Cinemas, clinics and schools want rooms and corridors disinfected overnight without extra staff. They need a UV-C disinfection mobile robot. It drives itself to each room, irradiates the surfaces all round, and returns to its dock. Its light must never fall on a person who walks in. Staff must be able to push it aside with a flat battery, and to change lamps or battery on site with hand tools. It must stop at once from a blow on a button at the rear or on top.

It is a middle-priced product: cost matters, but not before safety. The maker assembles in-house. Its usual suppliers offer sheet metal, machining, profiles, tube work, welding, castings, plastics forming and moulding, coatings and circuit boards.

| Need | Target or limit |
|---|---|
| Volume | 500 a year |
| Size | at most 650 long, 650 wide, 1,350 mm high |
| Turning | on the spot in an 800 mm aisle |
| Mass | at most 60 kg |
| Dose | 100 J/m² at 2 m, all round, within 6 minutes standing |
| Running | 2.5 h at 190 W from a 25.6 V battery |
| Speed | at least 0.7 m/s |
| Floors | ramps of 1 in 8, sills of 5 mm |
| Stairs | stops before them, on a level wet floor too (friction 0.3) |
| People | light out when a standing person is within 4 m, or when any one detector or lead fails |
| Handhold | strong enough for 100 N forward and 300 N down |
| Dock (given) | sprung contacts 253 and 280 mm above the floor, 29.2 V, 8 A |
| Surroundings | indoors, 5 to 35 °C, wiped daily |

---

**1. Loads that the brief sets**

I size the drive at the 60 kg limit.
- A 1 in 8 ramp asks 589 N × 0.124 = 73 N.
- Rolling adds about 9 N, and a gentle 0.5 m/s² start adds 30 N. That makes 112 N.
- 100 N on a handhold at 1,145 mm puts 85 N m into the tower's foot at 296 mm.

**2. Lamps that fit under 1,350 mm**

Standard 15 W T8 lamps are 437 mm long. The 30 W size is 895 mm and would lift the robot to about 1,660 mm, so it loses.

About 30 % of lamp power leaves as UV-C, and from any side about half of it is seen. Six lamps give 13.5 W / (π² × 2²) = 0.34 W/m² at 2 m, so 100 J/m² takes about 5 minutes. Four lamps would take over 7.

The six stand on a 200 mm circle round a polished 140 mm stainless tube. The tube is reflector, cable duct and column in one. A welded cage of rod guards the lamps.

**3. Turning within 800 mm**

Two driven wheels on the middle axis and four castors let the robot turn about its centre. The bumper's corners then sweep 701 mm. With the driven axle at the rear castors the sweep would be about 1 m.

**4. Keeping the tyres down on ramps**

On six rigid wheels, the middle pair would hang 11 mm clear at a ramp's foot (190 × 164 / 354 × 0.125). So each drive wheel swings on a milled arm with 15 mm of travel both ways.

- The spring (2.5 mm wire, 13 working coils) gives about 1.4 N/mm. Pressed 49 mm, it pushes with 70 N.
- Its lever of 152 to 100 mm gives 106 N. With the weight of hub and arm, each tyre carries about 148 N.
- The pivot hangs only 48 mm above the floor, so a newton of forward braking takes just 0.48 N off the tyre.
- The castors stay rigid, which keeps the lidar level.

**5. Hub motors with brakes**

Each 165 mm hub motor gives 5 N m, and the pair gives 121 N against the 112 N needed. Peak torque is double. At 93 rpm they run 0.8 m/s. Direct drive saves a gearbox and leaves the middle free for the battery.

A 5 mm sill under 60 mm castors asks 0.66 × 146 N = 96 N, also within the rating. The drive wheels then need 148 N × 28 mm × 100 / 72 = 5.8 N m each at its edge, briefly, out of their peak of 10.

Spring-applied brakes close without power. A knob behind the charge panel opens both by cable, so a dead robot still rolls.

**6. Stopping before stairs and shins**

On a wet floor the tyres pass on 0.3 × 296 / 1.144, or just over 77 N. At 60 kg, stopping from 0.8 m/s takes 0.25 m, plus 0.08 m for a tenth of a second's delay. The front drop sensors look 28° down and meet the floor 390 mm ahead of the castors.

The safety edge has 28 mm of overtravel. That suits 0.2 m/s (16 mm of braking and 10 mm for 50 ms of delay), to which lidar and ultrasonic sensors must first slow the robot. Only 2 mm are left, so the delay has to be measured, and the speed lowered if it is longer.

**7. Light out without software**

Four thermal detectors of 110° stand at 90°, so neighbours' views meet about 0.6 m from the skirt and overlap by 20° beyond. Nearer in, a wedge before each side is unseen; at the skirt it is about 0.2 m wide, narrower than a standing person. Their contacts lie in series and close only while each detector is sound and sees nobody. A person, a dead detector or a broken lead therefore opens the lamp channel. In a plain loop a short across a contact's wires, or across the loop in the head's harness, would go unnoticed. So each detector has 1 kΩ behind its contact, and a comparator on the control board keeps the lamps on only while the loop reads 3.5 to 4.5 kΩ; one short leaves 3 kΩ or less. A contact may also stick closed. So before the lamps light, the head board cuts each detector's supply in turn, and they stay off unless the loop opens every time. Both stop buttons act on two channels, and either channel stops wheels and lamps. A flat palm works them: they stand at least 6 mm proud and travel 5 at most.

**8. A tower that bolts on, with a skin that lifts**

A load-bearing pedestal skin would have to stay put and hide the ballasts. I put the load into two bent cheeks of 2 mm S355, on four M8 bolts at 200 mm square. The 1 mm sleeve carries nothing. Inside it measures 278 mm, against 276 over the lamp deck and 274 over the cage, so it slides up past both.

An M10 tie rod clamps the column between lamp deck and upper plate. It needs 2 × 52 N m / 70 mm = 1.5 kN to keep the joint closed all round; 5 N m on its nut gives up to 2.5 kN, less what the nylon ring takes, so the 5 N m must come on top of the nut's running torque.

**9. Battery low, electronics above**

The 25.6 V, 24 Ah pack lies on the 4 mm floor plate and slides out between the rear posts as a drawer. A shelf above it carries driver, computer, relays and control board. With a fifth in reserve, 614 Wh × 0.8 / 190 W = 2.6 h.

The lamp branch draws 4.5 A × 25.6 V = 115 W for 90 W of lamps. An 80 mm fan draws air through a filter to carry the ballasts' 25 W away.

**10. Cables**

- Motor cables run in a slack loop beside each arm, over slots in the floor plate that give them room when a wheel drops.
- Everything from base to tower passes one latching connector.
- Upper lamp leads and the head's harness climb inside the reflector, out of the UV-C.

**11. Processes at 500 a year**

- *Skirt and top cover:* vacuum-formed ASA, trimmed on a router. Injection tools of this size would not pay. The skirt is formed as one tub and parted across its sides.
- *Hatch, charge panel, head tray, head cover:* injection-moulded ASA, because they need bosses. This asks for draft and even walls.
- *Plates and brackets:* laser-cut and bent, with clinch nuts where a spanner cannot reach.
- *Arms, caps, forks, flanges:* milled 6061.
- *Cage and rail:* bent, welded and powder-coated.
- *Bought:* hub motors, castors, battery, driver, computer, sensors, ballasts, lamps and display.

**Assembly**

1. Fit castors, forks, arms with motors, and springs to the floor plate.
2. Add sensors, posts, the shelf with its electronics, and the upper deck.
3. Slide in the battery; fit rear panels, light guides and top cover.
4. Bolt on the cheeks with ballasts and fan, then lamp deck and cage.
5. Set the tie rod; lower sleeve and reflector; add the upper plate with rail and head tray.
6. Insert the lamps; close the head; slide on the two skirt shells.

**Service**

- *Battery:* pull off the charge panel, undo two screws for the hatch and two for the drawer, unplug the pack and draw it out; four nuts on its strap then free it.
- *Ballasts and fan:* two screws, then lift the sleeve and park it by its lower holes.
- *Lamps:* take off the head cover, unscrew the upper holders and draw the lamps out upward.
- *Boards and wheels:* four side screws free both skirt shells.

**Check against the brief**

| Target | Verdict |
|---|---|
| Size | met: 590 × 552 × 1,206 mm, of 650 × 650 × 1,350 |
| Turning | met: 701 of 800 mm |
| Mass | estimated at 47 to 53 kg; to be weighed |
| Dose | about 5 minutes by estimate with new lamps at room temperature; below 4.9 / 6 = 81 % of that output it takes over 6, so the maker's figures for 5 °C and for aged lamps must set when they are changed; if even new ones fall below that at 5 °C, stronger lamps must replace them, with ballasts and battery to suit; to be tested |
| Running | 2.6 h by calculation with a new pack; to be tested |
| Speed | met: 0.8 m/s, at least 0.7 asked |
| Ramps, sills | met by calculation at 60 kg, on a dry floor: at a ramp's foot the tyres still carry 224 N, so 112 N asks a friction of 0.5, and dry rubber gives about 0.6 |
| Stairs | 0.33 m needed, 0.39 m seen; backward at 0.2 m/s 36 mm needed, 60 seen, but only 16 until the castors have turned, so till then it must creep at 0.1 m/s (14 mm); to be tested |
| People | detectors rated 5 m, range to be tested; light out on a dead detector, a broken lead, or a short across a contact's wires or the loop; a contact stuck closed keeps the lamps from lighting; missed for one that sticks while they burn, which shows only before the next lighting: a second contact in series in each detector must cover that, and the check before lighting must then open each of the two by itself, or one stuck would hide behind the other; both have to be settled with their maker |
| Handhold | strength for 300 N down met by calculation: 300 N right over one of the eight struts, each 54 mm wide, gives 300 × 53 / (54 × 4² / 6) = 110 MPa; at 18 mm it would be 331, past the alloy's yield; for 100 N forward the cheeks' 2 mm feet still have to be worked out, with 85 N m / (2 × 0.2 m) = 213 N on each pulled bolt, 35 mm from the web; to be tested |
| Dock | met: strips at 253 and 280 mm, on a 10 A fuse for the 8 A |
| Surroundings | to be tested |
| Cost | not costed; suppliers must price the parts at 500 a year before release |

**Trade-offs, and what must change**

- The handhold's 100 N is a load for strength only. With blocked castors about 70 N forward or 60 N backward tips the robot, and about 30 N lifts the far castors. Castors further out and low ballast must raise the tipping force above 100 N: even at 60 kg, 100 × 1,145 / 589 asks 195 mm from the middle to the contacts on every side, against 164 at the front and, with the castors turned, 146 at the rear. Whether that fits within 650 mm and the 800 mm aisle, and what it leaves of the view of stairs, is open.
- On a wet 1 in 8 ramp the tyres hold 77 N against 73 N. Firmer springs must widen that margin, as far as the castors can spare the load; how far has to be worked out with the castors' new places. Stopping downhill takes longer than on the level, so ramps with stairs at their foot are barred in the robot's map.
- At full speed the safety edge alone is too short. A safety-rated scanner must replace the lidar and slow the robot without the computer, through a safe speed limit that the present driver lacks. Such scanners are bulkier, so the room under the deck is still to be checked.
- The lidar sees about 200°, so the robot reverses at 0.2 m/s. It needs a safety edge at the rear too; I still have to check that this clears the stop button and the hatch, and lets the dock's contacts reach their strips.
- The detectors look over the rail. Someone lying closer than about 2.4 m, or a child 1 m tall within half a metre, is below their view. A second, lower ring of detectors in the same loop must cover them; its views have to be worked out. Beyond their 5 m nobody is detected, yet some UV-C still arrives, so staff close off long corridors beforehand. A detector at each entrance must also put the lamps out by radio, or by falling silent; its receiver, in the same loop, has yet to be chosen and placed. Each detector or receiver added to the loop brings 1 kΩ of its own, so the comparator's limits must then rise by as much.
- A battery that has lost a tenth runs 2.3 h with the reserve kept, short of 2.5. A pack of 475 / (0.8 × 0.9) = 660 Wh must replace it; whether one fits the drawer is open.
- Stainless steel reflects less UV-C than aluminium but stands wiping. The ASA tray above the lamps will age in their light, and so will the top cover: a metal sheet must shield the one, and a UV-C-proof coating the other.

The model below doesn't yet have the changes that are still open above, and I won't release it without all of them.

design.py (build123d, millimetres) builds the pieces and their assembly, and ends with product, the parts list, where each made piece names the folder of its shop programs. Its other words: bodies: what moves as one, the first standing still; joins: how the copies of a body hold; joints: a tree, each at 0 in the pose drawn; holds_by: the pair that keeps a setting, or hand, or load; stops: copies that meet at the end of a range; couples: gears, screws, belts and cables; rolls: how it runs on the floor; springs: their two ends; cables: drawn only; order: each copy with the way it comes from, and how far; show: about six seconds of the product at work; along: threaded on before the wire is fixed; yearly: how many are made in a year; spec: the ratings, loads, sizes and flows of such a product; drives: what moves each axis. Part 1 of 4:

FILE: design.py
"""UV-C disinfection robot: differential-drive base, ballast pedestal, caged lamp tower and screen head. It travels along +y."""

import functools
import math
from itertools import pairwise

from build123d import *


ON, UNDER = (Align.CENTER, Align.CENTER, Align.MIN), (Align.CENTER, Align.CENTER, Align.MAX)
UP, DOWN, LEFT, RIGHT, FRONT, REAR = (0, 0, 1), (0, 0, -1), (-1, 0, 0), (1, 0, 0), (0, 1, 0), (0, -1, 0)
SIDES = (-1, 1)


def four(x, y, about=(0, 0)):
    return [(about[0] + i * x, about[1] + k * y) for i in SIDES for k in SIDES]


def two(x, y):
    return [(-x, y), (x, y)]


def polar(r, angle):
    return r * math.cos(math.radians(angle)), r * math.sin(math.radians(angle))


def tan(angle):
    return math.tan(math.radians(angle))


# Standard parts
CLEAR = {3: 3.4, 4: 4.5, 5: 5.5, 6: 6.6, 8: 9, 10: 11}  # ISO 273 clearance holes
PITCH = {3: 0.5, 4: 0.7, 5: 0.8, 6: 1, 8: 1.25, 10: 1.5}
KEY = {3: 2, 4: 2.5, 5: 3, 6: 4, 8: 5}  # socket of a button head
CAP_HEAD = {4: (7, 3), 5: (8.5, 4), 6: (10, 5), 8: (13, 6)}  # ISO 4762: head, socket
NUT = {3: (5.5, 2.4), 4: (7, 3.2), 10: (16, 8.4)}  # ISO 4032: across flats, height
LOCK_RING = {4: 1.8, 10: 3}  # ISO 10511: the nylon insert's collar
CLINCH = {3: (4.2, 6.3, 1.5), 4: (5.4, 7.9, 2), 6: (8.7, 11, 4), 8: (10.5, 12.7, 5.5)}  # self-clinching nuts: shank, body, height
SHEET = 2  # brackets, trays and cheeks

# Base shells: a square with bulged sides
BASE_HALF, BASE_BULGE, BASE_CORNER = 275, 1300, 130
WALL = 3
SKIRT_Z, SEAM_Z, SEAM_GAP = 47, 296, 1
SKIRT_LEAN, SKIRT_HEEL = 2, 28
PLINTH_Z = 359
COVER_LEAN, PLINTH_HALF, PLINTH_CORNER = 6.5, 166, 65
COVER_PROFILE, COVER_BLENDS = [(272, 323.5), (186.5, 342), (175, 358.5), (PLINTH_HALF, PLINTH_Z)], [34, 12, 12]  # half width, height; radii
COVER_OPENING, COVER_FIX_R = 240, 130
GUIDE_END, GUIDE_T, GUIDE_LIP, GUIDE_PROUD = 164, 8, 7, 1  # the light strips: above and below the seam
GUIDE_W, GUIDE_LIP_INSET, GUIDE_FIX_INSET, GUIDE_FIX_Y, TAPE_T, TAPE_H = 20, 3, 12, 110, 1.5, 6
SPLIT_Y, SKIRT_FIX_Z, SKIRT_FIX_Y, SKIRT_HOLE = 130, (125, 265), 10, 5  # the skirt parts across its sides, with two screws ahead of each seam
LUG, LUG_STEP = (38, 24, 10), 11
BUMPER_Z, BUMPER_H, BUMPER_TAPER, BUMPER_END = 82, 28, 3, SPLIT_Y + 4
BUMPER_T = 45  # at the front, where it stands 38 ahead of the shells
BUMPER_LEAD = (-30, BUMPER_Z + 18)  # x, z
SLOT_Z, SLOT_L, SLOT_H = 243, 504, 24  # the lidar's slot
SENSOR_Z, SONAR_X, SONAR_PORT, CAMERA_PORT = 160, (-145, -80, 80, 145), 22, (98, 28)
BREAKER_Z, BREAKER_PORT, DROP_PORT, DROP_PORT_AT = 203, (56, 36), 24, two(201, 171)  # x, z; in the front
BELLY_INSET, BELLY_CORNER, CASTOR_WELL, BELLY_PORT = 27, 10, 124, 22  # the belly is open between the two pairs of castors

# Rear panels
PANEL_GAP = 1
HATCH_W, HATCH_Z, PANEL_W, PANEL_Z = 236, 58, 212, 197
RECESS_W, RECESS_H, RECESS_R, RECESS_Y, RECESS_DRAFT = 184, 70, 22, -258, 20
STOP_Z = 129
CONTACT_L, CONTACT_H, CONTACT_T, CONTACT_Z, CONTACT_STUD_X = 90, 9, 2, (253, 280), 16
PAD_W, PAD_H, PAD_R, PAD_Y, PAD_Z = 176, 58, 12, -275, 261
EYE_X, EYE_Z, EYE = 34, sum(CONTACT_Z) / 2, (5, 14)
VENT_SLIT_X, VENT_SLIT_Z, VENT_SLIT = 96, 266, (2.5, 26)
SCOOP_W, SCOOP_Y, SCOOP_Z, SCOOP_R = 76, -255, 186, 6  # the floor of the finger scoop under the charge panel's edge
REAR_Y, REAR_W, REAR_Z, REAR_EAR, REAR_FIX = -246, 200, (68, 214), 22, two(90, 206)
HATCH_FIX, PANEL_FIX = four(70, 50, (0, 132)), four(60, 30, (0, 251))  # x, z
SERVICE_Y, SERVICE_W, SERVICE_Z, SERVICE_EAR, SERVICE_FLANGE = REAR_Y + SHEET, 204, (198, 214), 20, 28
SERVICE_FIX, SERVICE_GROMMETS, FUSE_WINDOW = [(x, -226) for x in (-80, 0, 80)], two(82, 266), (78, 24)
INLET_AT, RELEASE_AT, INLET_D, INLET_L, TOGGLE_D = (-80, 234), (80, 234), 16, 14, 12  # x, z of the charging socket and the brake release
MAGNET = (8, 12, 5)  # diameter, length, its M3 stud
PANEL_LIFT, PANEL_BOSS, PANEL_INSERT, ROOT = 10, 7.2, (4, 6), 0.8  # standoffs, bosses, M3 inserts and the radius at their roots
REAR_BEZEL = dict(d=54, thread=50, bore=45, flange=2, depth=22, hole=22.3, nut=(57, 6))  # the head stands 17 out of it, for a palm and for twisting
HEAD_BEZEL = dict(d=68, thread=63, bore=57, flange=4, depth=21, hole=16.2, nut=(70, 6))  # leaves room for the fingers that twist the button free
BEZEL_PITCH, BEZEL_FLOOR = 1.5, 2
REAR_STOP = dict(d=22, pitch=1.5, collar=(29.5, 11), head=(40, 19), rise=39, travel=5, nut=(29, 6), barrel=13, block=(10, 38), deep=47, tab=None)
HEAD_STOP = dict(d=16, pitch=1, collar=(20, 5), head=(30, 14), rise=27, travel=4, nut=(20, 4), barrel=9.5, block=(8.8, 17.8), deep=28, tab=(2.8, 0.5, 6))

# Chassis
FLOOR_Z, FLOOR_T, FLOOR_INSET = 70, 4, 22
FLOOR_TOP = FLOOR_Z + FLOOR_T
DECK_T, DECK_INSET, DECK_CABLE_HOLE = 5, 4.5, 50
DECK_Z = SEAM_Z - DECK_T
POST, POST_X, POST_Y, POST_L = 30, 95, 146, DECK_Z - FLOOR_TOP
POST_SLOT, POST_LIP, POST_ROOM, POST_DEEP, POST_CORE, POST_TAP = 8.2, 2.2, 16.5, 9, 6.8, 20  # slot 8 of the 30 series; its core takes M8
SKIRT_PEGS, PEG_NECK = two(55, -195) + two(55, 212), (9, FLOOR_Z - SKIRT_Z)  # each shell's belly slides onto two pegs
SKIRT_STAY_W, SKIRT_STAY_FOOT, SKIRT_STAY_FIX, SKIRT_STAY_TOP_FIX = 18, 38, [(-18, 0), (-30, 0)], (-18, 0)
FRONT_Y, FRONT_W, FRONT_H, FRONT_FLANGE, FRONT_FIX = 238, 330, 112, 38, [(x, 220) for x in (-115, 0, 115)]
CAMERA, CAMERA_FIX_X = (90, 25, 24), 22.5
LIDAR_Y, LIDAR_BASE, LIDAR_H, LIDAR_FIX = 232, 56, 62, 20
BREAKER, BREAKER_LEVER = (32, 20, 36), 16
RELEASE, RELEASE_BUSH, RELEASE_KNOB, RELEASE_TURN = (26, 28, 24), 8, (26, 7, 12), 90
BREAKER_TONGUE = (44, 16)  # width, and height over its hole
DROP_AT, DROP_SPLAY, DROP_DIP, REAR_DROP_AT = (190, 204), 15, 28, two(198, -206)  # they see the floor outside the castors, 390 ahead and 60 behind
DROP_W, DROP_FOOT, DROP_KNEE, DROP_TAB, DROP_HOLE, DROP_FIX = 34, 28, 92, 40, 24, two(9, -19)
BARREL_D, BARREL_L = 18, 30  # M18 sensors

# Running gear: 6.5 inch hub motors on sprung arms, four twin-wheel castors
TRACK, WHEEL_D, WHEEL_W = 380, 165, 45
AXLE_Z, AXLE_D, AXLE_FLAT, AXLE_BORE = WHEEL_D / 2, 17, 6.5, 9
RIM_R, MAGNET_R, STATOR_R, STACK, POLES, TEETH = 62, 56, 52.5, 22, 30, 27
YOKE_T, YOKE_W = 4, 24  # the steel ring behind the magnets
BRAKE_D, BRAKE_X, BRAKE_DISC = 84, (24, 42), (72, 26.5, 29.5)  # from x, to x; the disc's diameter, from x, to x
LEVER_R, LEVER_W, LEVER_T, LEVER_SWING, LEVER_ANCHOR, BOWDEN_D = 52, 11, 3, 14, 34, 5  # the brake's hand release, and where its cable's sheath ends
LEVER_X = BRAKE_X[1] + 0.2 + LEVER_T / 2
HUB_BEARING, HUB_BEARING_X = (17, 22.8, 35, 10), (-19, 14)  # 6003: bore, inner ring, outside, width
ARM_X, ARM_W, ARM_L, ARM_BOSS, ARM_TAIL, ARM_SWING = 134, 37.8, 100, 12, 72, 8.6  # 15 up and down at the wheel
PIVOT_Z = 48  # under the floor plate, so that braking takes little load off the tyre
PAD_TOP, PAD_BOTTOM, PAD_END, ARM_NECK, ARM_KEEL, ARM_BLEND = 88, 62, 30, 38, 20, 10
CAP, CAP_NOSE, CAP_FIX, CAP_TAP = (ARM_W, 52, 12), 40, four(10, 17), (20, 24)  # depths of thread and pilot
CAP_Z = AXLE_Z + AXLE_FLAT
BUSH = (10, 12, 10, 18, 1)  # bore, outside, length, flange, its thickness
FORK_GAP, FORK_IN, FORK_OUT, FORK_L, FORK_BASE = 40, 15, 9.5, 30, 9
FORK_FIX, FORK_DOWEL_X, DOWEL = four(12, 9), (-27.5, 24.5), (4, 10)
DOWEL_CLOSE, DOWEL_FREE = DOWEL[0] + 0.03, DOWEL[0] + 0.2  # in the floor plate the inner dowel locates the fork, and the outer one only squares it
DOWEL_PRESS, BUSH_PRESS, CLINCH_BITE = 0.03, 0.08, 0.09  # interference on the diameter
SHOULDER = (10, 50, 8, 13, 16, 7)  # ISO 7379: shoulder, length, thread, its length, head, its height
BUFFER_Y, DROOP_BUFFER, BUMP_BUFFER = 59, (20, 8), (20, FLOOR_Z - PIVOT_Z - ARM_BOSS)  # on and under the floor plate
BRIDGE_Z, BRIDGE_T, BRIDGE_W, BRIDGE_LEGS, BRIDGE_FOOT = 148, 3, 44, (-86, 122), 26
BRIDGE_FIX = [(x, y + s * 17) for y, s in zip(BRIDGE_LEGS, SIDES) for x in (-12, 12)]
SPRING_Y, SPRING_Z, SPRING_D, SPRING_WIRE, SPRING_COILS, SPRING_FREE, SPRING_POCKET = -52, 78, 30, 2.5, 13, 119, 33  # leaves 148 N on each tyre, and 220 N on the castors
SPRING_L = BRIDGE_Z - SPRING_Z
SPRING_SEAT = (22, 10)  # diameter, length
WHEEL_SLOT, BRAKE_SLOT, ARM_SLOT, CABLE_SLOT = (164, 218, -90, 92), (200, 241, -50, 52), (110, 180, -80, 47), (82, 120, -66, 16)  # x from, to; y from, to
CASTOR_Y = (-168, 186)
CASTOR_AT = sorted(two(145, CASTOR_Y[0]) + two(150, CASTOR_Y[1]))
CASTOR_D, CASTOR_W, CASTOR_TREAD, CASTOR_TRAIL, CASTOR_PIN = 60, 54, 18.5, 22, 8

# Battery and electronics
BATTERY = (150, 250, 125)  # it slides out between the rear posts
BATTERY_Z, BATTERY_POLES, BATTERY_POLE_Z, BATTERY_DATA_Z = FLOOR_TOP + SHEET, two(55, -BATTERY[1] / 2), 175, 145
TRAY_WALL, STRAP_W, STRAP_FOOT, STRAP_FIX = 24, 60, 26, four(18, 142)
STRAP_PAD, STRAP_GAP = (50, 200, 6), 4
TONGUE_W, TONGUE_Y, TRAY_FIX = 100, (-185, 170), two(40, -166)
PULL_H, PULL_SLOT, PULL_SLOT_H = 46, (76, 22), 26
TRAY_STOP_Y, TRAY_TRAVEL, TRAY_STOP_SLOT = 160, 190, 9
BUTTON_AT, BUTTON_NECK, BUTTON_HEAD = two(25, 163), (9, 2.5), (16, 3)
TERMINAL = dict(ring=6.6, t=0.8, neck=5.5, barrel=(4, 4.8), sleeve=(4.9, 10.5))  # blue M3 crimp ring
SHELF_Z, SHELF_W, SHELF_FLANGE, SHELF_FIX_H = 212, 410, 28, 17
SHELF_TOP, SHELF_HALF = SHELF_Z + SHEET, POST_Y - POST / 2
GROMMET, GROMMET_AT = (20, 15, 25), two(97, 0)  # hole, bore, flange
EAR, EAR_T, SOCKET = 10, 2, (12, 9, 5)
COMPUTER = dict(at=(-115, 69), size=(140, 106, 36), sockets=[(55, y) for y in (-40, -24, -8, 8, 24, 40)], fins=11)
DRIVER = dict(at=(-115, -70), size=(140, 97, 30), sockets=[(55, y) for y in (-33, -11, 11, 33)], fins=9)
CONVERTER = dict(at=(20, 88), size=(56, 64, 28), sockets=[(16, -18), (16, 18)], fins=3)
FUSE_Z, FUSE_FIX, FUSE_BODY, FUSE_PITCH, FUSE_COUNT = 237, two(50, 0), (5, 19, 10), 12, 6
FUSE_BLOCK = dict(size=(90, 44, 26), sockets=[(x, y) for y in (-11, 11) for x in (-36, -18, 0, 18, 36)], fins=0, holes=FUSE_FIX)
RELAY, RELAY_AT, RELAY_TAB = (28, 28, 26), [(x, 38) for x in (95, 140, 185)], 21
BOARD_T, BOARD_R = 1.6, 3
CONTROL_AT, CONTROL, CONTROL_FIX, CONTROL_LIFT = (115, -72), (150, 90), four(70, 40), 10
CONTROL_Z = SHELF_TOP + CONTROL_LIFT
CONTROL_PLUGS = {"fan": (-57, 37), "front sensors": (-42, 37), "rear sensors": (-27, 37), "edge": (-12, 37), "drive relay": (6, 37), "lamp relay": (30, 37), "charge relay": (54, 37),
                 "head": (-51, -37), "stop": (-27, -37), "dock": (-9, -37), "release": (9, -37), "supply": (27, -37), "left strip": (45, -37), "right strip": (57, -37),
                 "driver": (-68, -12), "computer": (-68, 10), "battery": (-68, 26), "charger": (68, 25)}

# Pedestal
PEDESTAL, PEDESTAL_R, LAMP_DECK_Z, LAMP_DECK_EDGE = 280, 45, 628, 6
SLEEVE_T, BUTT_GAP, LAMP_DECK_T, LAMP_DECK_H, LAMP_DECK_INSET, LAMP_DECK_RIM, LAMP_DECK_HOLE = 1, 0.4, 4, 12, 2, 8, 84
SLEEVE_H = LAMP_DECK_Z - LAMP_DECK_EDGE - PLINTH_Z
VENT_Z, VENT_PITCH, VENT_GRADES = 421, 8.5, {3.5: (17, 11), 4.5: (15, 7), 6: (13, 3)}  # the holes grow toward the middle: diameter, and its field of columns and rows
TOWER_FIX = four(100, 100)  # four M8 on a 200 square
CHEEK_X, CHEEK_HALF, CHEEK_FOOT, CHEEK_TOP, CHEEK_RETURN = 66, 107, 116, 33, 42
CHEEK_H = LAMP_DECK_Z - LAMP_DECK_T - SEAM_Z
CHEEK_GROMMET_Z, CHEEK_WINDOW = 592, (120, 44, 345)
STAY_W, STAY_Z, STAY_FIX = 130, (366, 600), four(51, 104, (0, 483))  # x, z
STAY_Y = CHEEK_HALF + SHEET
SLEEVE_FIX, SLEEVE_LIFT = STAY_FIX[1::2], PEDESTAL // 2 - SLEEVE_T - STAY_Y  # at the front
SLEEVE_PARK = [(x, PLINTH_Z + 10) for x, _ in SLEEVE_FIX]  # at the front
FAN, FAN_T, FAN_FIX, FAN_BORE, FAN_HUB, FAN_BLADES = 80, 25, 71.5, 76.4, 35, 7  # standard 80 mm frame
FAN_FLANGE, FAN_STRUT, FAN_WIRE, FAN_LEAD = 4, 3, 1.4, 52
BALLAST, BALLAST_Y, BALLAST_Z = (150, 40, 26), (-55, 0, 55), 475
LOCATOR = (16, 6)
TOWER_SOCKET, TOWER_EAR, TOWER_PLUG_L, TOWER_NOSE = (58, 20, 32), (14, 3), 30, (52, 14, 10)  # the tower's connector, on the front stay plate
TOWER_SOCKET_FIX = two(FAN_FIX / 2, VENT_Z + FAN_FIX / 2)
TOWER_MATE_Z = TOWER_SOCKET_FIX[0][1] + TOWER_EAR[0] / 2 - TOWER_SOCKET[2]

# Lamp tower
COLUMN_D = 140
COLUMN_T, PLATE_Z, PLATE_T, PLATE_HALF, PLATE_R = 1.5, 1113, 4, 132, 36
TOWER_H, PLATE_TOP = PLATE_Z - LAMP_DECK_Z, PLATE_Z + PLATE_T
FLANGE_D, FLANGE_T, FLANGE_FIX, FLANGE_WAYS, FLANGE_WAY_D = 136, 10, four(44, 33), four(20, 20), 22
CABLE_BUSH = (18, 25, 1.5)  # bore, flange, its thickness
ROD_L, ROD_Z = 520, 1134
LAMP_R, LAMP_ANGLES = 100, range(30, 390, 60)
LAMP_AT = [polar(LAMP_R, a) for a in LAMP_ANGLES]
LAMP_D, LAMP_L, LAMP_CAP, LAMP_PINS, LAMP_PIN = 26, 437, 11, 12.7, (2.4, 7)  # T8 15 W with G13 caps
HOLDER_D, HOLDER_RIM, HOLDER_THREAD, HOLDER_DEEP, HOLDER_EAR = 30, 3, 26, 16, 21
HOLDER_KEY = (3, 14)  # width of the keyway, and how far out its round end is centred
LAMP_Z = LAMP_DECK_Z + HOLDER_RIM
HOOP_HALF, HOOP_R, HOOP_D, HOOP_Z = 133, 50, 8, (638, 785, 955)
CAGE_POST_D, CAGE_WIRE_D, CAGE_WIRE_Z, CAGE_WIRE_L = 8, 5, 631, 478
CAGE_TAP = (11, 13)  # depths of thread and pilot
CAGE_POSTS = four(55, HOOP_HALF - (HOOP_D + CAGE_POST_D) / 2)
CAGE_WIRES = [(s * (HOOP_HALF - (HOOP_D + CAGE_WIRE_D) / 2), y) for s in SIDES for y in (-80, 0, 80)]

# Head
HEIGHT = 1200
PAN_Z, PAN_H, PAN, PAN_R, PAN_DRAFT, PAN_HEEL, PAN_WALL = 1103, 24, 278, 41, 5, 6, 2.5
HEAD_Z, HEAD, HEAD_R, HEAD_DRAFT, HEAD_CHAMFER = 1124, 286, 45, 1, 5
GLASS, GLASS_R, GLASS_T, FOAM_T = 266, 35, 3, 1
HEAD_ROOF = HEIGHT - GLASS_T - FOAM_T
HEAD_FIX, HEAD_BOSS, INSERT = four(62, 98), 9, (5, 8)
PAN_FIX, PAN_PLAY, PAN_FUNNEL = four(112, 66), 1.5, 20  # its own screws; play and lead-in angle of its holes
PILLAR = 60  # standoffs under the top cover and the head cover
RAIL_HALF, RAIL_R, RAIL_D, RAIL_T, RAIL_Z = 185, 66, 22, 1.5, 1145
STRUT_X, STRUT_W, STRUT_RISE = 75, 54, 40  # each strut bears 300 N alone
SPEAKER_HOLE, SPEAKER_PITCH, SPEAKER_ROWS = 2.5, 7.5, ((1152, 9), (1160, 10), (1168, 9))
SPEAKER_Y, SPEAKER_Z, SPEAKER_TAB, SPEAKER_CUT, SPEAKER_FIX = -135, 1162, (60, 1188), 37, 33 / math.sqrt(2)
DISPLAY_Y, DISPLAY_WINDOW = 35, (157, 89)
DISPLAY, DISPLAY_FIX, DISPLAY_EAR_Z = (165, 100), four(90, 40), 1184
BOSS_D, PILOT_D, PILOT_DEEP = 5.8, 2.3, 9  # for ST2.9 screws
HEAD_STOP_Y = -80
PRESENCE_R, PRESENCE_ANGLES, PRESENCE, PRESENCE_FIX = 166, range(45, 405, 90), (12, 24, 24), 17
LENS_D, LENS_HOLE, LENS_R, LENS_Z = 10, 10.5, 182.5, 1178  # white windows, flush in the cover's corners above the rail
AERIAL_AT, AERIAL = (-112, 0), (10, 58)
HEAD_BOARD_AT, HEAD_BOARD, HEAD_BOARD_FIX, HEAD_STANDOFF = (0, 42), (120, 64), four(55, 27), (4.2, 22)
HEAD_BOARD_Z = PLATE_Z + HEAD_STANDOFF[1]
HEAD_PLUGS = {"harness": (-34, -25), "stop": (-10, -25), "speaker": (6, -25), "display": (20, -25),
              "presence 1": (53, 9), "presence 2": (-53, 9), "presence 3": (-53, -9), "presence 4": (53, -9)}


# ---------------------------------------------------------------- outlines that several pieces share


def corner_centre(half, bulge, corner):
    return (math.sqrt(2 * (bulge - corner) ** 2 - (bulge - half) ** 2) - (bulge - half)) / 2


def bulged(half, bulge, corner):
    """A square whose sides are arcs of radius bulge, with round corners."""
    c, grow = corner_centre(half, bulge, corner), bulge / (bulge - corner)
    a, b, d = c * grow, (c + bulge - half) * grow - bulge + half, c + corner / math.sqrt(2)
    with BuildSketch() as plan:
        with BuildLine():
            for turn in range(0, 360, 90):
                for arc in (((-a, b), (0, half), (a, b)), ((a, b), (d, d), (b, a))):
                    ThreePointArc(*[Vector(p).rotate(Axis.Z, turn) for p in arc])
        make_face()
    return plan.sketch


def base_plan(inset):
    return bulged(BASE_HALF - inset, BASE_BULGE - inset, BASE_CORNER - inset)


def base_edge(inset, along):
    """How far a side of the base's plan stands from the middle, at a distance along that side."""
    return math.sqrt((BASE_BULGE - inset) ** 2 - along**2) - BASE_BULGE + BASE_HALF


def skirt_inset(z):
    return (SEAM_Z - z) * tan(SKIRT_LEAN)


def folded(corners, t):
    """The section of a sheet of thickness t, bent with an inside radius of t, about its middle line."""
    points = [Vector(p) for p in corners]
    normals = [(b - a).normalized().rotate(Axis.Z, 90) for a, b in pairwise(points)]
    mitres = [normals[0], *[(m + n) / (1 + m.dot(n)) for m, n in pairwise(normals)], normals[-1]]
    with BuildSketch() as section:
        with BuildLine():
            Polyline(*[p - m * t / 2 for p, m in zip(points, mitres)], *[p + m * t / 2 for p, m in zip(points, mitres)][::-1], close=True)
        make_face()
        for p, mitre, (m, n) in zip(points[1:], mitres[1:], pairwise(normals)):
            inward = mitre * math.copysign(t / 2, m.cross(n).Z)
            fillet(section.vertices().sort_by_distance(p + inward)[0], t)
            fillet(section.vertices().sort_by_distance(p - inward)[0], 2 * t)
    return section.sketch


def ring_path(half, r):
    """The middle line of a square ring, open at the front for its butt weld."""
    with BuildLine() as path:
        FilletPolyline((BUTT_GAP / 2, half), (half, half), (half, -half), (-half, -half), (-half, half), (-BUTT_GAP / 2, half), radius=r)
    return path.wire()


def rear_plane(y, z=0):
    """Upright at y, facing the rear: its x is the robot's, its y points up."""
    return Plane((0, y, z), x_dir=RIGHT, z_dir=REAR)


def guide_fix():
    diagonal = corner_centre(BASE_HALF, BASE_BULGE, BASE_CORNER) + (BASE_CORNER - GUIDE_FIX_INSET) / math.sqrt(2)
    return [(diagonal, -diagonal), *[(base_edge(GUIDE_FIX_INSET, GUIDE_FIX_Y), s * GUIDE_FIX_Y) for s in SIDES]]


COVER_FIX = [polar(COVER_FIX_R, a) for a in range(0, 360, 90)]
HOLDER_FIX = [tuple(Vector(LAMP_R, s * HOLDER_EAR).rotate(Axis.Z, a))[:2] for a in LAMP_ANGLES for s in SIDES]
PRESENCE_SCREWS = [tuple(Vector(PRESENCE_R, s * PRESENCE_FIX).rotate(Axis.Z, a))[:2] for a in PRESENCE_ANGLES for s in SIDES]
SEAM_TURN = math.degrees(math.asin(SPLIT_Y / BASE_BULGE))
SKIRT_STAYS = [Pos(s * base_edge(skirt_inset(FLOOR_TOP) + WALL + 0.15, SPLIT_Y), SPLIT_Y, FLOOR_TOP) * Rot(0, 0, 90 - s * (90 - SEAM_TURN)) * Pos(0, s * SKIRT_FIX_Y)
               for s in SIDES]
SKIRT_STAY_WEB = [Location(Plane(((z - FLOOR_TOP) * tan(SKIRT_LEAN), 0, z - FLOOR_TOP), FRONT, (1, 0, -tan(SKIRT_LEAN)))) for z in SKIRT_FIX_Z]
SKIRT_FIX = [place * hole for place in SKIRT_STAYS for hole in SKIRT_STAY_WEB]  # on the skirt's inner face, looking outward
SKIRT_STAY_FEET, SKIRT_STAY_HEADS = [[tuple((place * Pos(p)).position)[:2] for place in SKIRT_STAYS for p in points] for points in (SKIRT_STAY_FIX, [SKIRT_STAY_TOP_FIX])]
DROP_BRACKETS = [Pos(s * DROP_AT[0], DROP_AT[1], FLOOR_TOP) * Rot(0, 0, -s * DROP_SPLAY) for s in SIDES]
DROP_SCREWS = [tuple((place * Pos(p)).position)[:2] for place in DROP_BRACKETS for p in DROP_FIX]
DROP_SEAT = Pos(0, 0, DROP_KNEE) * Rot(-90 - DROP_DIP, 0, 0) * Pos(0, -DROP_HOLE, SHEET / 2)  # on the bracket's tab, looking ahead and down
MODULE_FIX = [p for m in (COMPUTER, DRIVER, CONVERTER) for p in four((m["size"][0] + EAR) / 2, m["size"][1] / 2 - EAR, m["at"])]
RELAY_FIX = [(x, y + RELAY_TAB) for x, y in RELAY_AT]
CONTROL_POSTS = [(CONTROL_AT[0] + x, CONTROL_AT[1] + y) for x, y in CONTROL_FIX]
SHELF_NUTS = MODULE_FIX + RELAY_FIX + CONTROL_POSTS
HEAD_BOARD_POSTS = [(HEAD_BOARD_AT[0] + x, HEAD_BOARD_AT[1] + y) for x, y in HEAD_BOARD_FIX]
BALLAST_FIX = [(y, BALLAST_Z + s * (BALLAST[0] + EAR) / 2) for y in BALLAST_Y for s in SIDES]
LIDAR_SCREWS = four(LIDAR_FIX, LIDAR_FIX, (0, LIDAR_Y))


def at_arms(points):
    """Points beside an arm's middle plane, on both sides of the robot."""
    return [(s * (ARM_X + x), y) for s in SIDES for x, y in points]


# ---------------------------------------------------------------- base shells


@functools.cache
def tub(depth, top=SEAM_Z):
    """The skirt's body, a depth below its outer face."""
    with BuildPart() as body:
        loft([Pos(0, 0, z) * base_plan(skirt_inset(z) + depth) for z in (SKIRT_Z + depth, top)], ruled=True)
        fillet(body.edges().group_by(Axis.Z)[0], SKIRT_HEEL - depth)
    return body.part


def rear_opening():
    with BuildSketch() as opening:
        with Locations((0, HATCH_Z - PANEL_GAP)):
            Rectangle(HATCH_W + 2 * PANEL_GAP, PANEL_Z - HATCH_Z + PANEL_GAP, align=ON[::2])
            Rectangle(PANEL_W + 2 * PANEL_GAP, SEAM_Z, align=ON[::2])
        fillet(opening.vertices().filter_by(lambda v: abs(v.X) > HATCH_W / 2), 6)
    return opening.sketch


def front_ports():
    with BuildSketch() as ports:
        with Locations((0, SLOT_Z)):
            SlotOverall(SLOT_L, SLOT_H)
        with Locations((0, SENSOR_Z)):
            RectangleRounded(*CAMERA_PORT, 8)
        with Locations([(x, SENSOR_Z) for x in SONAR_X]):
            Circle(SONAR_PORT / 2)
        with Locations(DROP_PORT_AT):
            Circle(DROP_PORT / 2)
        with Locations((0, BREAKER_Z)):
            RectangleRounded(*BREAKER_PORT, 8)
        with Locations(BUMPER_LEAD):
            Circle(5)
    return ports.sketch


def belly_opening():
    with BuildSketch() as opening:
        add(base_plan(BELLY_INSET))
        with Locations((0, CASTOR_Y[0])):
            Rectangle(2 * BASE_HALF, CASTOR_Y[1] - CASTOR_Y[0], align=ON[::2], mode=Mode.INTERSECT)
        fillet(opening.vertices().filter_by(lambda v: round(v.Y) in CASTOR_Y), BELLY_CORNER)
    return opening.sketch


def belly_wells():
    with BuildSketch() as wells:
        with Locations(CASTOR_AT):
            Circle(CASTOR_WELL / 2)
    return wells.sketch


def peg_slots():
    with BuildSketch() as slots:
        for x, y in SKIRT_PEGS:
            mouth = CASTOR_Y[y > 0]
            SlotCenterPoint((x, mouth), (x, y), PEG_NECK[0] + 1.5)
    return slots.sketch


def guide_field(more=0):
    with BuildSketch() as field:
        with Locations((GUIDE_END - more, GUIDE_END + more)):
            Rectangle(BASE_HALF, 2 * BASE_HALF, align=(Align.MIN, Align.MAX))
    return field.sketch


def guide_notches():
    with BuildPart() as notches:
        with BuildSketch(Plane.XY.offset(SEAM_Z - GUIDE_LIP - 0.5)):
            add(guide_field(0.5))
            mirror(about=Plane.YZ)
        extrude(amount=GUIDE_LIP + GUIDE_T + 1, dir=UP)
    return notches.part


@functools.cache
def whole_skirt():
    with BuildPart() as skirt:
        add(tub(0))
        add(tub(WALL, SEAM_Z + 1), mode=Mode.SUBTRACT)
        add(guide_notches(), mode=Mode.SUBTRACT)
        extrude(rear_plane(-BASE_HALF / 2) * rear_opening(), BASE_HALF, mode=Mode.SUBTRACT)
        extrude(rear_plane(BASE_HALF / 2) * front_ports(), -BASE_HALF, mode=Mode.SUBTRACT)
        with BuildSketch(Plane.XY.offset(SKIRT_Z - 1)):
            add([belly_opening(), belly_wells(), peg_slots()])
            with Locations(REAR_DROP_AT):
                Circle(BELLY_PORT / 2)
        extrude(amount=FLOOR_Z - SKIRT_Z, mode=Mode.SUBTRACT)
        with Locations(SKIRT_FIX):
            Hole(SKIRT_HOLE / 2, 2 * WALL)
    return skirt.part


def make_skirt():
    """The rear shell. With the four side screws out it draws off to the rear of the standing robot, and bares boards, relays and wheels."""
    with BuildPart() as shell:
        add(whole_skirt())
        split(bisect_by=rear_plane(SPLIT_Y - PANEL_GAP / 2))
    return shell.part


def make_front_skirt():
    """It draws off forward in the same way, with the bumper."""
    with BuildPart() as shell:
        add(whole_skirt())
        split(bisect_by=rear_plane(SPLIT_Y + PANEL_GAP / 2), keep=Keep.BOTTOM)
    return shell.part


@functools.cache
def cover_body(depth, below=0):
    """The top cover's body, a depth under its outer face, and carried on below its rim."""
    with BuildLine() as profile:
        FilletPolyline((BASE_HALF + below * tan(COVER_LEAN), SEAM_Z + SEAM_GAP - below), *COVER_PROFILE, radius=COVER_BLENDS)
    sections = []
    for k in range(29):
        (half, z, _), (inward, upward, _) = profile.wire() @ (k / 28), profile.wire() % (k / 28)
        share, less = (BASE_HALF - half) / (BASE_HALF - PLINTH_HALF), depth * upward
        corner = BASE_CORNER + share * (PLINTH_CORNER - BASE_CORNER)
        sections.append(Pos(0, 0, z + depth * inward) * bulged(half - less, BASE_BULGE * (1 + 1.7 * share) - less, corner - less))
    with BuildPart() as body:
        loft(sections)
    return body.part


def make_top_cover():
    with BuildPart() as cover:
        add(cover_body(0))
        add(cover_body(WALL, 2), mode=Mode.SUBTRACT)
        add(guide_notches(), mode=Mode.SUBTRACT)
        with BuildSketch(Plane.XY.offset(PLINTH_Z)):
            RectangleRounded(COVER_OPENING, COVER_OPENING, 8)
            with Locations(COVER_FIX):
                Circle(CLEAR[4] / 2)
        extrude(amount=2 * WALL, both=True, mode=Mode.SUBTRACT)
    return cover.part


def guide_plan():
    with BuildSketch() as plan:
        add(base_plan(-GUIDE_PROUD))
        add(base_plan(GUIDE_W), mode=Mode.SUBTRACT)
        add(guide_field(), mode=Mode.INTERSECT)
    return plan.sketch


def make_right_light_guide():
    """It lies on the upper deck with z = 0; its lip hangs over the deck's edge."""
    with BuildPart() as guide:
        extrude(Pos(0, 0, GUIDE_T) * guide_plan(), GUIDE_T + GUIDE_LIP, dir=DOWN)
        extrude(base_plan(GUIDE_LIP_INSET), GUIDE_LIP, dir=DOWN, mode=Mode.SUBTRACT)
        with Locations(guide_fix()):
            Hole(CLEAR[3] / 2 + 0.3)
    return guide.part


def make_left_light_guide():
    with BuildPart() as guide:
        mirror(make_right_light_guide(), Plane.YZ)
    return guide.part


@functools.cache
def hatch_body(depth):
    """The skirt's body with the recess round the stop button and the finger scoop, a depth below the outer face."""
    wider = 2 * depth * tan(45 - RECESS_DRAFT / 2)
    with BuildPart() as body:
        add(tub(depth))
        for y, z, w, h, r in ((RECESS_Y, STOP_Z, RECESS_W, RECESS_H, RECESS_R), (SCOOP_Y, SCOOP_Z + RECESS_H / 2, SCOOP_W, RECESS_H, SCOOP_R)):
            with BuildPart(mode=Mode.SUBTRACT) as recess:
                with BuildSketch(rear_plane(y + depth, z)):
                    RectangleRounded(w + wider, h + wider, r + wider / 2)
                extrude(amount=24, taper=-RECESS_DRAFT)
                fillet(recess.edges().group_by(Axis.Y)[-1], ROOT + depth / 2)
            fillet(body.edges(Select.NEW), ROOT + (WALL - depth) / 2)
    return body.part


@functools.cache
def panel_body(depth):
    """The skirt's body with the flat field for the contacts, a depth below the outer face."""
    with BuildPart() as body:
        add(tub(depth, SEAM_Z + 50))
        with BuildSketch(rear_plane(PAD_Y + depth, PAD_Z)):
            RectangleRounded(PAD_W - depth, PAD_H - depth, PAD_R - depth / 2)
        extrude(amount=-8, taper=-30)
    return body.part


def panel_bosses(points, room):
    """Drafted bosses for M3 inserts, cored down to the panel's wall."""
    with BuildPart() as bosses:
        for d, taper, mode in ((PANEL_BOSS, -0.6, Mode.ADD), (PANEL_INSERT[0], 0.55, Mode.SUBTRACT)):
            with BuildSketch(rear_plane(REAR_Y - PANEL_LIFT)):
                with Locations(points):
                    Circle(d / 2)
            extrude(amount=BASE_HALF + REAR_Y, taper=taper, mode=mode)
        add(room, mode=Mode.INTERSECT)
    return bosses.part


def boss_roots(panel):
    return panel.edges(Select.NEW).filter_by(lambda e: e.length > math.pi * PANEL_BOSS)


def make_hatch():
    with BuildPart() as hatch:
        with BuildSketch(rear_plane(REAR_Y)):
            with Locations((0, HATCH_Z)):
                RectangleRounded(HATCH_W, PANEL_Z - HATCH_Z - PANEL_GAP, 5, align=ON[::2])
            with Locations((0, STOP_Z)):
                Circle(REAR_BEZEL["thread"] / 2 + 0.25, mode=Mode.SUBTRACT)
        extrude(amount=BASE_HALF)
        add(hatch_body(0), mode=Mode.INTERSECT)
        add(hatch_body(WALL), mode=Mode.SUBTRACT)
        add(panel_bosses(HATCH_FIX, hatch_body(WALL / 2)))
        fillet(boss_roots(hatch), ROOT)
    return hatch.part


def make_charge_panel():
    """It hangs on four magnets, and comes off by a finger under its lower edge."""
    with BuildPart() as panel:
        with BuildSketch(rear_plane(REAR_Y)):
            with Locations((0, PANEL_Z)):
                RectangleRounded(PANEL_W, SEAM_Z - PANEL_Z, 2, align=ON[::2])
            with Locations([p for z in CONTACT_Z for p in two(CONTACT_STUD_X, z)]):
                Circle(CLEAR[3] / 2, mode=Mode.SUBTRACT)
            with Locations(two(EYE_X, EYE_Z)):
                RectangleRounded(*EYE, 0.5, mode=Mode.SUBTRACT)
            with Locations(two(VENT_SLIT_X, VENT_SLIT_Z)):
                SlotOverall(*VENT_SLIT[::-1], rotation=90, mode=Mode.SUBTRACT)
        extrude(amount=BASE_HALF)
        add(panel_body(0), mode=Mode.INTERSECT)
        add(panel_body(WALL), mode=Mode.SUBTRACT)
        add(panel_bosses(PANEL_FIX, panel_body(WALL / 2)))
        fillet(boss_roots(panel), ROOT)
    return panel.part


def make_contact_strip():
    with BuildPart() as strip:
        with BuildSketch():
            RectangleRounded(CONTACT_L, CONTACT_H, 2)
            with Locations(two(CONTACT_STUD_X, 0)):
                Circle(1.5, mode=Mode.SUBTRACT)  # for M3 clinch studs
        extrude(amount=CONTACT_T)
    return strip.part


def bezel(d, thread, bore, flange, depth, hole, **_):
    """A cup that sinks a stop button's collar; its face is at z = 0."""
    with BuildPart() as cup:
        Cylinder(d / 2, flange, align=UNDER)
        Cylinder(thread / 2, depth + BEZEL_FLOOR, align=UNDER)
        chamfer(cup.edges().group_by(Axis.Z)[0], 1)
        Cylinder(bore / 2, depth, align=UNDER, mode=Mode.SUBTRACT)
        chamfer(cup.edges().group_by(Axis.Z)[-1], 0.5)
        Hole(hole / 2)
    return cup.part


def make_rear_bezel():
    return bezel(**REAR_BEZEL)


def make_head_bezel():
    return bezel(**HEAD_BEZEL)


# ---------------------------------------------------------------- chassis


def make_floor_plate():
    with BuildPart() as plate:
        with BuildSketch():
            add(base_plan(FLOOR_INSET))
            with Locations((0, SERVICE_Y)):
                Rectangle(REAR_W + 2, BASE_HALF, align=UNDER[::2], mode=Mode.SUBTRACT)  # the rear bracket's foot bears on this edge
            for x0, x1, y0, y1 in (WHEEL_SLOT, BRAKE_SLOT, ARM_SLOT, CABLE_SLOT):
                with Locations(two((x0 + x1) / 2, (y0 + y1) / 2)):
                    RectangleRounded(x1 - x0, y1 - y0, 4, mode=Mode.SUBTRACT)
            with GridLocations(76, 110, 2, 2):
                RectangleRounded(48, 85, 15, mode=Mode.SUBTRACT)  # lightening windows under the battery tray
            with Locations((0, TRAY_STOP_Y - TRAY_TRAVEL / 2)):
                SlotCenterToCenter(TRAY_TRAVEL, TRAY_STOP_SLOT, rotation=90, mode=Mode.SUBTRACT)  # for the tray's stop screw
            for points, d in ((CASTOR_AT, CLEAR[10]), (four(POST_X, POST_Y), CLEAR[8]), (at_arms([(x, ARM_L + y) for x, y in FORK_FIX]), CLEAR[5]),
                              (at_arms([(FORK_DOWEL_X[0], ARM_L)]), DOWEL_CLOSE), (at_arms([(FORK_DOWEL_X[1], ARM_L)]), DOWEL_FREE),
                              (REAR_DROP_AT, BARREL_D + 0.5), (SKIRT_STAY_FEET, CLEAR[4]),
                              (at_arms(BRIDGE_FIX) + TRAY_FIX + BUTTON_AT + SKIRT_PEGS + FRONT_FIX + DROP_SCREWS, 4)):
                with Locations(points):
                    Circle(d / 2, mode=Mode.SUBTRACT)
        extrude(amount=FLOOR_T, dir=UP)
    return plate.part


def post_section():
    lip, root = POST / 2 - POST_LIP, POST / 2 - POST_DEEP
    half = [(POST / 2 + 1, POST_SLOT / 2), (lip, POST_SLOT / 2), (lip, POST_ROOM / 2), (lip - 2.5, POST_ROOM / 2), (root, 4)]
    with BuildSketch() as section:
        RectangleRounded(POST, POST, 2)
        with PolarLocations(0, 4):
            Polygon(*half, *[(x, -y) for x, y in half[::-1]], align=None, mode=Mode.SUBTRACT)
        Circle(POST_CORE / 2, mode=Mode.SUBTRACT)
    return section.sketch


def make_post():
    with BuildPart() as post:
        extrude(post_section(), POST_L, dir=UP)
        with Locations((0, 0, 0), (0, 0, POST_L)):
            Hole(4, POST_TAP)
    return post.part


def make_upper_deck():
    with BuildPart() as deck:
        with BuildSketch():
            add(base_plan(DECK_INSET))
            with Locations((0, SERVICE_Y)):
                Rectangle(PANEL_W + 8, BASE_HALF, align=UNDER[::2], mode=Mode.SUBTRACT)  # room for the charge panel
            with Locations(four(185, 85)):
                RectangleRounded(80, 140, 20, mode=Mode.SUBTRACT)
            with Locations(four(85, 188)):
                RectangleRounded(110, 40, 15, mode=Mode.SUBTRACT)
            with GridLocations(0, 140, 1, 2):
                RectangleRounded(90, 50, 15, mode=Mode.SUBTRACT)  # the fan's air goes on down to the shelf
            for points, d in (([(0, 0)], DECK_CABLE_HOLE), (TOWER_FIX, CLINCH[8][0]), (four(POST_X, POST_Y), CLEAR[8]),
                              (LIDAR_SCREWS, CLEAR[3]), (SKIRT_STAY_HEADS, CLEAR[4]), (COVER_FIX + SERVICE_FIX, 4), ([p for x, y in guide_fix() for p in two(x, y)], 3)):
                with Locations(points):
                    Circle(d / 2, mode=Mode.SUBTRACT)
        extrude(amount=DECK_T, dir=UP)
    return deck.part


def arm_profile():
    """The arm from the side, about the axle: its pad rises through the floor plate, and its back meets the bump buffer flat."""
    top, bottom, pivot = PAD_TOP - AXLE_Z, PAD_BOTTOM - AXLE_Z, Vector(ARM_L, PIVOT_Z - AXLE_Z)
    back, keel = pivot + Vector(polar(ARM_BOSS, 90 + ARM_SWING)), pivot.Y - ARM_BOSS
    neck = (ARM_NECK, back.Y - (back.X - ARM_NECK) * tan(ARM_SWING))
    with BuildSketch() as profile:
        with BuildLine():
            FilletPolyline(back, neck, (PAD_END, top), (-ARM_TAIL, top), (-ARM_TAIL, bottom), (ARM_KEEL, keel), (ARM_L, keel), radius=[ARM_BLEND, 2, 2, 2, ARM_BLEND])
            CenterArc(pivot, ARM_BOSS, -90, 180 + ARM_SWING)
        make_face()
    return profile.sketch


def make_swing_arm():
    with BuildPart() as arm:
        extrude(Plane.YZ * arm_profile(), ARM_W / 2, both=True)
        with Locations(Plane.YZ):
            Hole(AXLE_D / 2)
            with Locations((ARM_L, PIVOT_Z - AXLE_Z)):
                Hole(BUSH[1] / 2)
        chamfer(arm.edges().filter_by(GeomType.CIRCLE).filter_by(lambda e: abs(e.radius - BUSH[1] / 2) < 0.01), 0.4)
        with Locations((0, 0, PAD_TOP - AXLE_Z)):
            with Locations(CAP_FIX):
                Hole(4, CAP_TAP[0])
                Hole(3.4, CAP_TAP[1])
            with Locations((0, SPRING_Y)):
                Hole(SPRING_POCKET / 2, PAD_TOP - SPRING_Z)
    return arm.part


def make_axle_cap():
    """Its nose reaches over the floor plate, and meets the droop buffer."""
    with BuildPart() as cap:
        with BuildSketch():
            with Locations((0, CAP_NOSE / 2)):
                RectangleRounded(CAP[0], CAP[1] + CAP_NOSE, 4)
            with Locations(CAP_FIX):
                Circle(CLEAR[8] / 2, mode=Mode.SUBTRACT)
        extrude(amount=CAP[2])
    return cap.part

def make_pivot_fork():
    """The inner cheek (-x) takes the shoulder screw's thread, the outer one its shoulder. It hangs under the floor plate by its foot, z = 0."""
    high = FLOOR_Z - PIVOT_Z
    with BuildPart() as fork:
        with BuildSketch(Plane.YZ.offset(-FORK_GAP / 2 - FORK_IN)) as side:
            Rectangle(FORK_L, high + ARM_BOSS, align=ON[::2])
            fillet(side.vertices().group_by(Axis.Y)[-1], 10)
        extrude(amount=FORK_IN + FORK_GAP + FORK_OUT)
        with Locations((0, 0, FORK_BASE)):
            Box(FORK_GAP, FORK_L, 2 * high, align=ON, mode=Mode.SUBTRACT)
        with BuildSketch(Plane.XZ):  # lead-in for the arm
            with Locations((0, high + ARM_BOSS)):
                Trapezoid(FORK_GAP + 2, 1, 45, rotation=180, align=ON[::2])
        extrude(amount=FORK_L, both=True, mode=Mode.SUBTRACT)
        for way, d in ((-1, SHOULDER[2]), (1, SHOULDER[0] + 0.03)):
            with BuildSketch(Plane.YZ):
                with Locations((0, high)):
                    Circle(d / 2)
            extrude(amount=way * FORK_GAP, mode=Mode.SUBTRACT)
        chamfer(fork.edges().filter_by(GeomType.CIRCLE).group_by(Axis.X)[-1].filter_by(lambda e: e.is_closed), 0.4)
        with Locations(FORK_FIX):
            Hole(2.5)
        with Locations([(x, 0) for x in FORK_DOWEL_X]):
            Hole((DOWEL[0] - DOWEL_PRESS) / 2, DOWEL[1] - FLOOR_T + 1)
    return fork.part


def hat(legs, foot, high, t):
    """A hat section on z = 0, with the given clear height."""
    return folded([(legs[0] - foot, t / 2), (legs[0], t / 2), (legs[0], high + t / 2), (legs[1], high + t / 2), (legs[1], t / 2), (legs[1] + foot, t / 2)], t)


def make_spring_bridge():
    with BuildPart() as bridge:
        extrude(Plane.YZ * hat(BRIDGE_LEGS, BRIDGE_FOOT, BRIDGE_Z - FLOOR_TOP, BRIDGE_T), BRIDGE_W / 2, both=True)
        with Locations(*BRIDGE_FIX, (0, SPRING_Y)):
            Hole(CLEAR[4] / 2)
    return bridge.part


def make_spring():
    with BuildPart() as spring:
        Cylinder(SPRING_D / 2, SPRING_L, align=ON)
        Hole(SPRING_D / 2 - SPRING_WIRE)
    return spring.part


def make_spring_seat():
    """Centres the spring."""
    with BuildPart() as seat:
        Cylinder(SPRING_SEAT[0] / 2, SPRING_SEAT[1], align=ON)
        chamfer(seat.edges().sort_by(Axis.Z)[0], 0.5)
        Hole(2)
    return seat.part


def make_battery_tray():
    """A drawer with a pull: its front slides under two buttons, its rear is screwed down. A screw's head stops it; pressing the pull down lifts that free."""
    side, mid = BATTERY[0] / 2 + 0.5 + SHEET / 2, SHEET / 2
    with BuildPart() as tray:
        extrude(Plane.XZ * folded([(-side, TRAY_WALL), (-side, mid), (side, mid), (side, TRAY_WALL)], SHEET), BATTERY[1] / 2 - 10, both=True)
        extrude(Plane.YZ * folded([(TONGUE_Y[0] + mid, PULL_H), (TONGUE_Y[0] + mid, mid), (TONGUE_Y[1], mid)], SHEET), TONGUE_W / 2, both=True)
        fillet(tray.edges().filter_by(Axis.Y).group_by(Axis.Z)[-1] + tray.edges().filter_by(Axis.Z).group_by(Axis.Y)[-1], 4)
        with BuildSketch():
            with Locations([(x, TONGUE_Y[1]) for x, _ in BUTTON_AT]):
                SlotCenterToCenter(2 * (TONGUE_Y[1] - BUTTON_AT[0][1]), BUTTON_NECK[0] + 1.5, rotation=90)
                Trapezoid(BUTTON_NECK[0] + 7.5, 3, 45, rotation=180, align=ON[::2])  # lead-in
        extrude(amount=SHEET, dir=UP, mode=Mode.SUBTRACT)
        with BuildSketch(rear_plane(TONGUE_Y[0], PULL_SLOT_H)):
            SlotOverall(*PULL_SLOT)
        extrude(amount=-SHEET, mode=Mode.SUBTRACT)
        for points, d in ((STRAP_FIX, 4), (TRAY_FIX, CLEAR[5]), ([(0, TRAY_STOP_Y)], CLINCH[4][0])):
            with Locations(points):
                Hole(d / 2)
    return tray.part


def headed_peg(neck):
    with BuildPart() as peg:
        with Locations((0, 0, neck[1])):
            Cylinder(BUTTON_HEAD[0] / 2, BUTTON_HEAD[1], align=ON)
        chamfer(peg.edges().sort_by(Axis.Z)[0], 1)
        Cylinder(neck[0] / 2, neck[1], align=ON)
        Hole(CLEAR[4] / 2)
    return peg.part


def make_tray_button():
    return headed_peg(BUTTON_NECK)


def make_skirt_peg():
    return headed_peg(PEG_NECK)


def make_skirt_lug():
    """Bonded inside the rear shell with z = 0; its tongue reaches along +x behind a stay, and takes the screw."""
    with BuildPart() as lug:
        with BuildSketch():
            with Locations((-SKIRT_FIX_Y, 0)):
                RectangleRounded(*LUG[:2], 4)
            Circle(INSERT[0] / 2, mode=Mode.SUBTRACT)
        extrude(amount=-LUG[2])
        with Locations((-LUG_STEP, 0)):
            Box(*LUG[:2], SHEET, align=(Align.MIN, Align.CENTER, Align.MAX), mode=Mode.SUBTRACT)
    return lug.part


def make_skirt_stay():
    """Stands between floor plate and upper deck at a seam of the skirt, clamped between front shell and lugs; its web leans with the skirt, and faces +x."""
    mid = SHEET / 2
    low, high = [(z * tan(SKIRT_LEAN) - mid, z) for z in (mid, POST_L - mid)]
    with BuildPart() as stay:
        extrude(Plane.XZ * folded([(-SKIRT_STAY_FOOT, low[1]), low, high, (high[0] - SKIRT_STAY_FOOT - SHEET, high[1])], SHEET), SKIRT_STAY_W / 2, both=True)
        with Locations(*SKIRT_STAY_FIX, (*SKIRT_STAY_TOP_FIX, POST_L)):
            Hole(CLINCH[4][0] / 2, 2 * SHEET)
        with Locations(SKIRT_STAY_WEB):
            Hole(SKIRT_HOLE / 2, 2 * SHEET)
    return stay.part


def make_battery_strap():
    leg = BATTERY[1] / 2 + 0.5 + SHEET / 2
    with BuildPart() as strap:
        extrude(Plane.YZ * hat((-leg, leg), STRAP_FOOT, BATTERY[2] + STRAP_GAP, SHEET), STRAP_W / 2, both=True)
        with Locations(STRAP_FIX):
            Hole(CLEAR[5] / 2)
    return strap.part


def make_shelf():
    side = SHELF_HALF - SHEET / 2
    with BuildPart() as shelf:
        extrude(Plane.YZ * folded([(-side, SHELF_FLANGE), (-side, SHEET / 2), (side, SHEET / 2), (side, SHELF_FLANGE)], SHEET), SHELF_W / 2, both=True)
        with BuildSketch():
            with Locations(COMPUTER["at"], DRIVER["at"], CONTROL_AT):
                RectangleRounded(110, 60, 12)  # cooling windows
            for points, d in ((GROMMET_AT, GROMMET[0]), (SHELF_NUTS, CLINCH[3][0])):
                with Locations(points):
                    Circle(d / 2)
        extrude(amount=SHEET, mode=Mode.SUBTRACT)
        with Locations(Plane.XZ), Locations(two(POST_X, SHELF_FIX_H)):
            Hole(CLEAR[6] / 2)
    return shelf.part


def make_front_bracket():
    """Its front face is at y = 0."""
    with BuildPart() as bracket:
        extrude(Plane.YZ * folded([(-FRONT_FLANGE, SHEET / 2), (-SHEET / 2, SHEET / 2), (-SHEET / 2, FRONT_H)], SHEET), FRONT_W / 2, both=True)
        with Locations([(x, y - FRONT_Y) for x, y in FRONT_FIX]):
            Hole(CLEAR[4] / 2)
        with Locations([(x, y - FRONT_Y) for x, y in SKIRT_PEGS if y > 0]):
            Hole(CLEAR[6] / 2)  # room for the tips of the pegs' screws
        with BuildSketch(rear_plane(0, BREAKER_Z - FLOOR_TOP)):  # tongue for the main breaker
            with Locations((0, BREAKER_TONGUE[1])):
                RectangleRounded(BREAKER_TONGUE[0], BREAKER_TONGUE[0], 4, align=UNDER[::2])
            Circle(TOGGLE_D / 2 + 0.25, mode=Mode.SUBTRACT)
        extrude(amount=SHEET)
        with BuildSketch(rear_plane(0, SENSOR_Z - FLOOR_TOP)):
            for points, d in (([(x, 0) for x in SONAR_X], BARREL_D + 0.5), (two(CAMERA_FIX_X, 0), CLEAR[3]), ([(0, 0)], 16)):
                with Locations(points):
                    Circle(d / 2)
            with Locations(two(75, -45)):
                RectangleRounded(120, 40, 12)
        extrude(amount=SHEET, mode=Mode.SUBTRACT)
    return bracket.part


def make_sensor_bracket():
    """Aims a drop sensor ahead and down, along +y."""
    lean = polar(DROP_TAB, 90 - DROP_DIP)
    with BuildPart() as bracket:
        extrude(Plane.YZ * folded([(-DROP_FOOT, SHEET / 2), (0, SHEET / 2), (0, DROP_KNEE), (lean[0], DROP_KNEE + lean[1])], SHEET), DROP_W / 2, both=True)
        with Locations([(x, y, SHEET) for x, y in DROP_FIX]):
            Hole(CLEAR[4] / 2, SHEET)
        with Locations(DROP_SEAT):
            Hole(BARREL_D / 2 + 0.25, SHEET)
    return bracket.part


def make_rear_bracket():
    """Carries the hatch, and comes out with it; its ears are screwed to the service plate. It lies flat, with the robot's z along y."""
    with BuildPart() as bracket:
        with BuildSketch():
            with Locations((0, REAR_Z[0])):
                RectangleRounded(REAR_W, REAR_Z[1] - REAR_Z[0], 4, align=ON[::2])
            with Locations((0, PANEL_Z - 6)):
                RectangleRounded(REAR_W - 2 * REAR_EAR, REAR_W, 4, align=ON[::2], mode=Mode.SUBTRACT)
            with Locations(two(64, STOP_Z + 3)):
                RectangleRounded(44, 76, 12, mode=Mode.SUBTRACT)
            for points, d in (([(0, STOP_Z)], REAR_BEZEL["thread"] + 6), (HATCH_FIX, CLEAR[3]), (REAR_FIX, CLEAR[4])):
                with Locations(points):
                    Circle(d / 2, mode=Mode.SUBTRACT)
        extrude(amount=SHEET)
    return bracket.part


def make_service_plate():
    """Hangs from the upper deck behind the charge panel, with fuses, charging socket and brake release; its rear face is at y = 0, its top at z = 0."""
    mid = SHEET / 2
    with BuildPart() as plate:
        extrude(Plane.YZ * folded([(SERVICE_FLANGE, -mid), (mid, -mid), (mid, SERVICE_Z[0] - DECK_Z)], SHEET), SERVICE_W / 2, both=True)
        with Locations([(x, y - SERVICE_Y) for x, y in SERVICE_FIX]):
            Hole(CLEAR[4] / 2)
        with BuildSketch(rear_plane(0, -DECK_Z)):
            with Locations((0, SERVICE_Z[1])):
                RectangleRounded(SERVICE_W - 2 * SERVICE_EAR, SERVICE_W, 4, align=UNDER[::2])  # the battery passes here
            with Locations((0, FUSE_Z)):
                RectangleRounded(*FUSE_WINDOW, 2)
            for points, d in (([(x, FUSE_Z) for x, _ in FUSE_FIX], CLINCH[3][0]), (REAR_FIX, CLINCH[4][0]), (SERVICE_GROMMETS, GROMMET[0]),
                              ([INLET_AT], INLET_D + 0.5), ([RELEASE_AT], TOGGLE_D + 0.5)):
                with Locations(points):
                    Circle(d / 2)
        extrude(amount=-SHEET, mode=Mode.SUBTRACT)
    return plate.part


# ---------------------------------------------------------------- pedestal


def make_cheek():
    """The right one, standing on z = 0."""
    web, mid, flat = CHEEK_X - SHEET / 2, SHEET / 2, CHEEK_HALF - 2 * SHEET
    with BuildPart() as cheek:
        extrude(Plane.XZ * folded([(CHEEK_FOOT, mid), (web, mid), (web, CHEEK_H - mid), (CHEEK_TOP, CHEEK_H - mid)], SHEET), flat - SHEET, both=True)
        with BuildSketch():  # the foot widens round its bolts
            with Locations((CHEEK_FOOT, 0)):
                RectangleRounded(34, 2 * CHEEK_FOOT - 4, 6, align=(Align.MAX, Align.CENTER))
        extrude(amount=SHEET)
        returns = folded([(CHEEK_RETURN, mid - CHEEK_HALF), (web, mid - CHEEK_HALF), (web, CHEEK_HALF - mid), (CHEEK_RETURN, CHEEK_HALF - mid)], SHEET)
        extrude(Pos(0, 0, STAY_Z[0] - SEAM_Z) * returns, STAY_Z[1] - STAY_Z[0], dir=UP)
        with Locations([p for p in TOWER_FIX if p[0] > 0]):
            Hole(CLEAR[8] / 2)
        with Locations([p for p in FLANGE_FIX if p[0] > 0]):
            Hole(CLINCH[6][0] / 2)
        with Locations(Plane.XZ), Locations([(x, z - SEAM_Z) for x, z in STAY_FIX if x > 0]):
            Hole(CLINCH[4][0] / 2)
        with BuildSketch(Plane((CHEEK_X, 0, -SEAM_Z), x_dir=FRONT, z_dir=RIGHT)):
            with Locations(BALLAST_FIX):
                Circle(CLINCH[3][0] / 2)
            with Locations((0, CHEEK_GROMMET_Z)):
                Circle(GROMMET[0] / 2)
            with Locations((0, CHEEK_WINDOW[2])):
                RectangleRounded(*CHEEK_WINDOW[:2], 12)
            with Locations([(y, BALLAST_Z) for y in BALLAST_Y]):
                RectangleRounded(28, 120, 12)  # cooling windows behind the ballasts
        extrude(amount=-SHEET, mode=Mode.SUBTRACT)
    return cheek.part
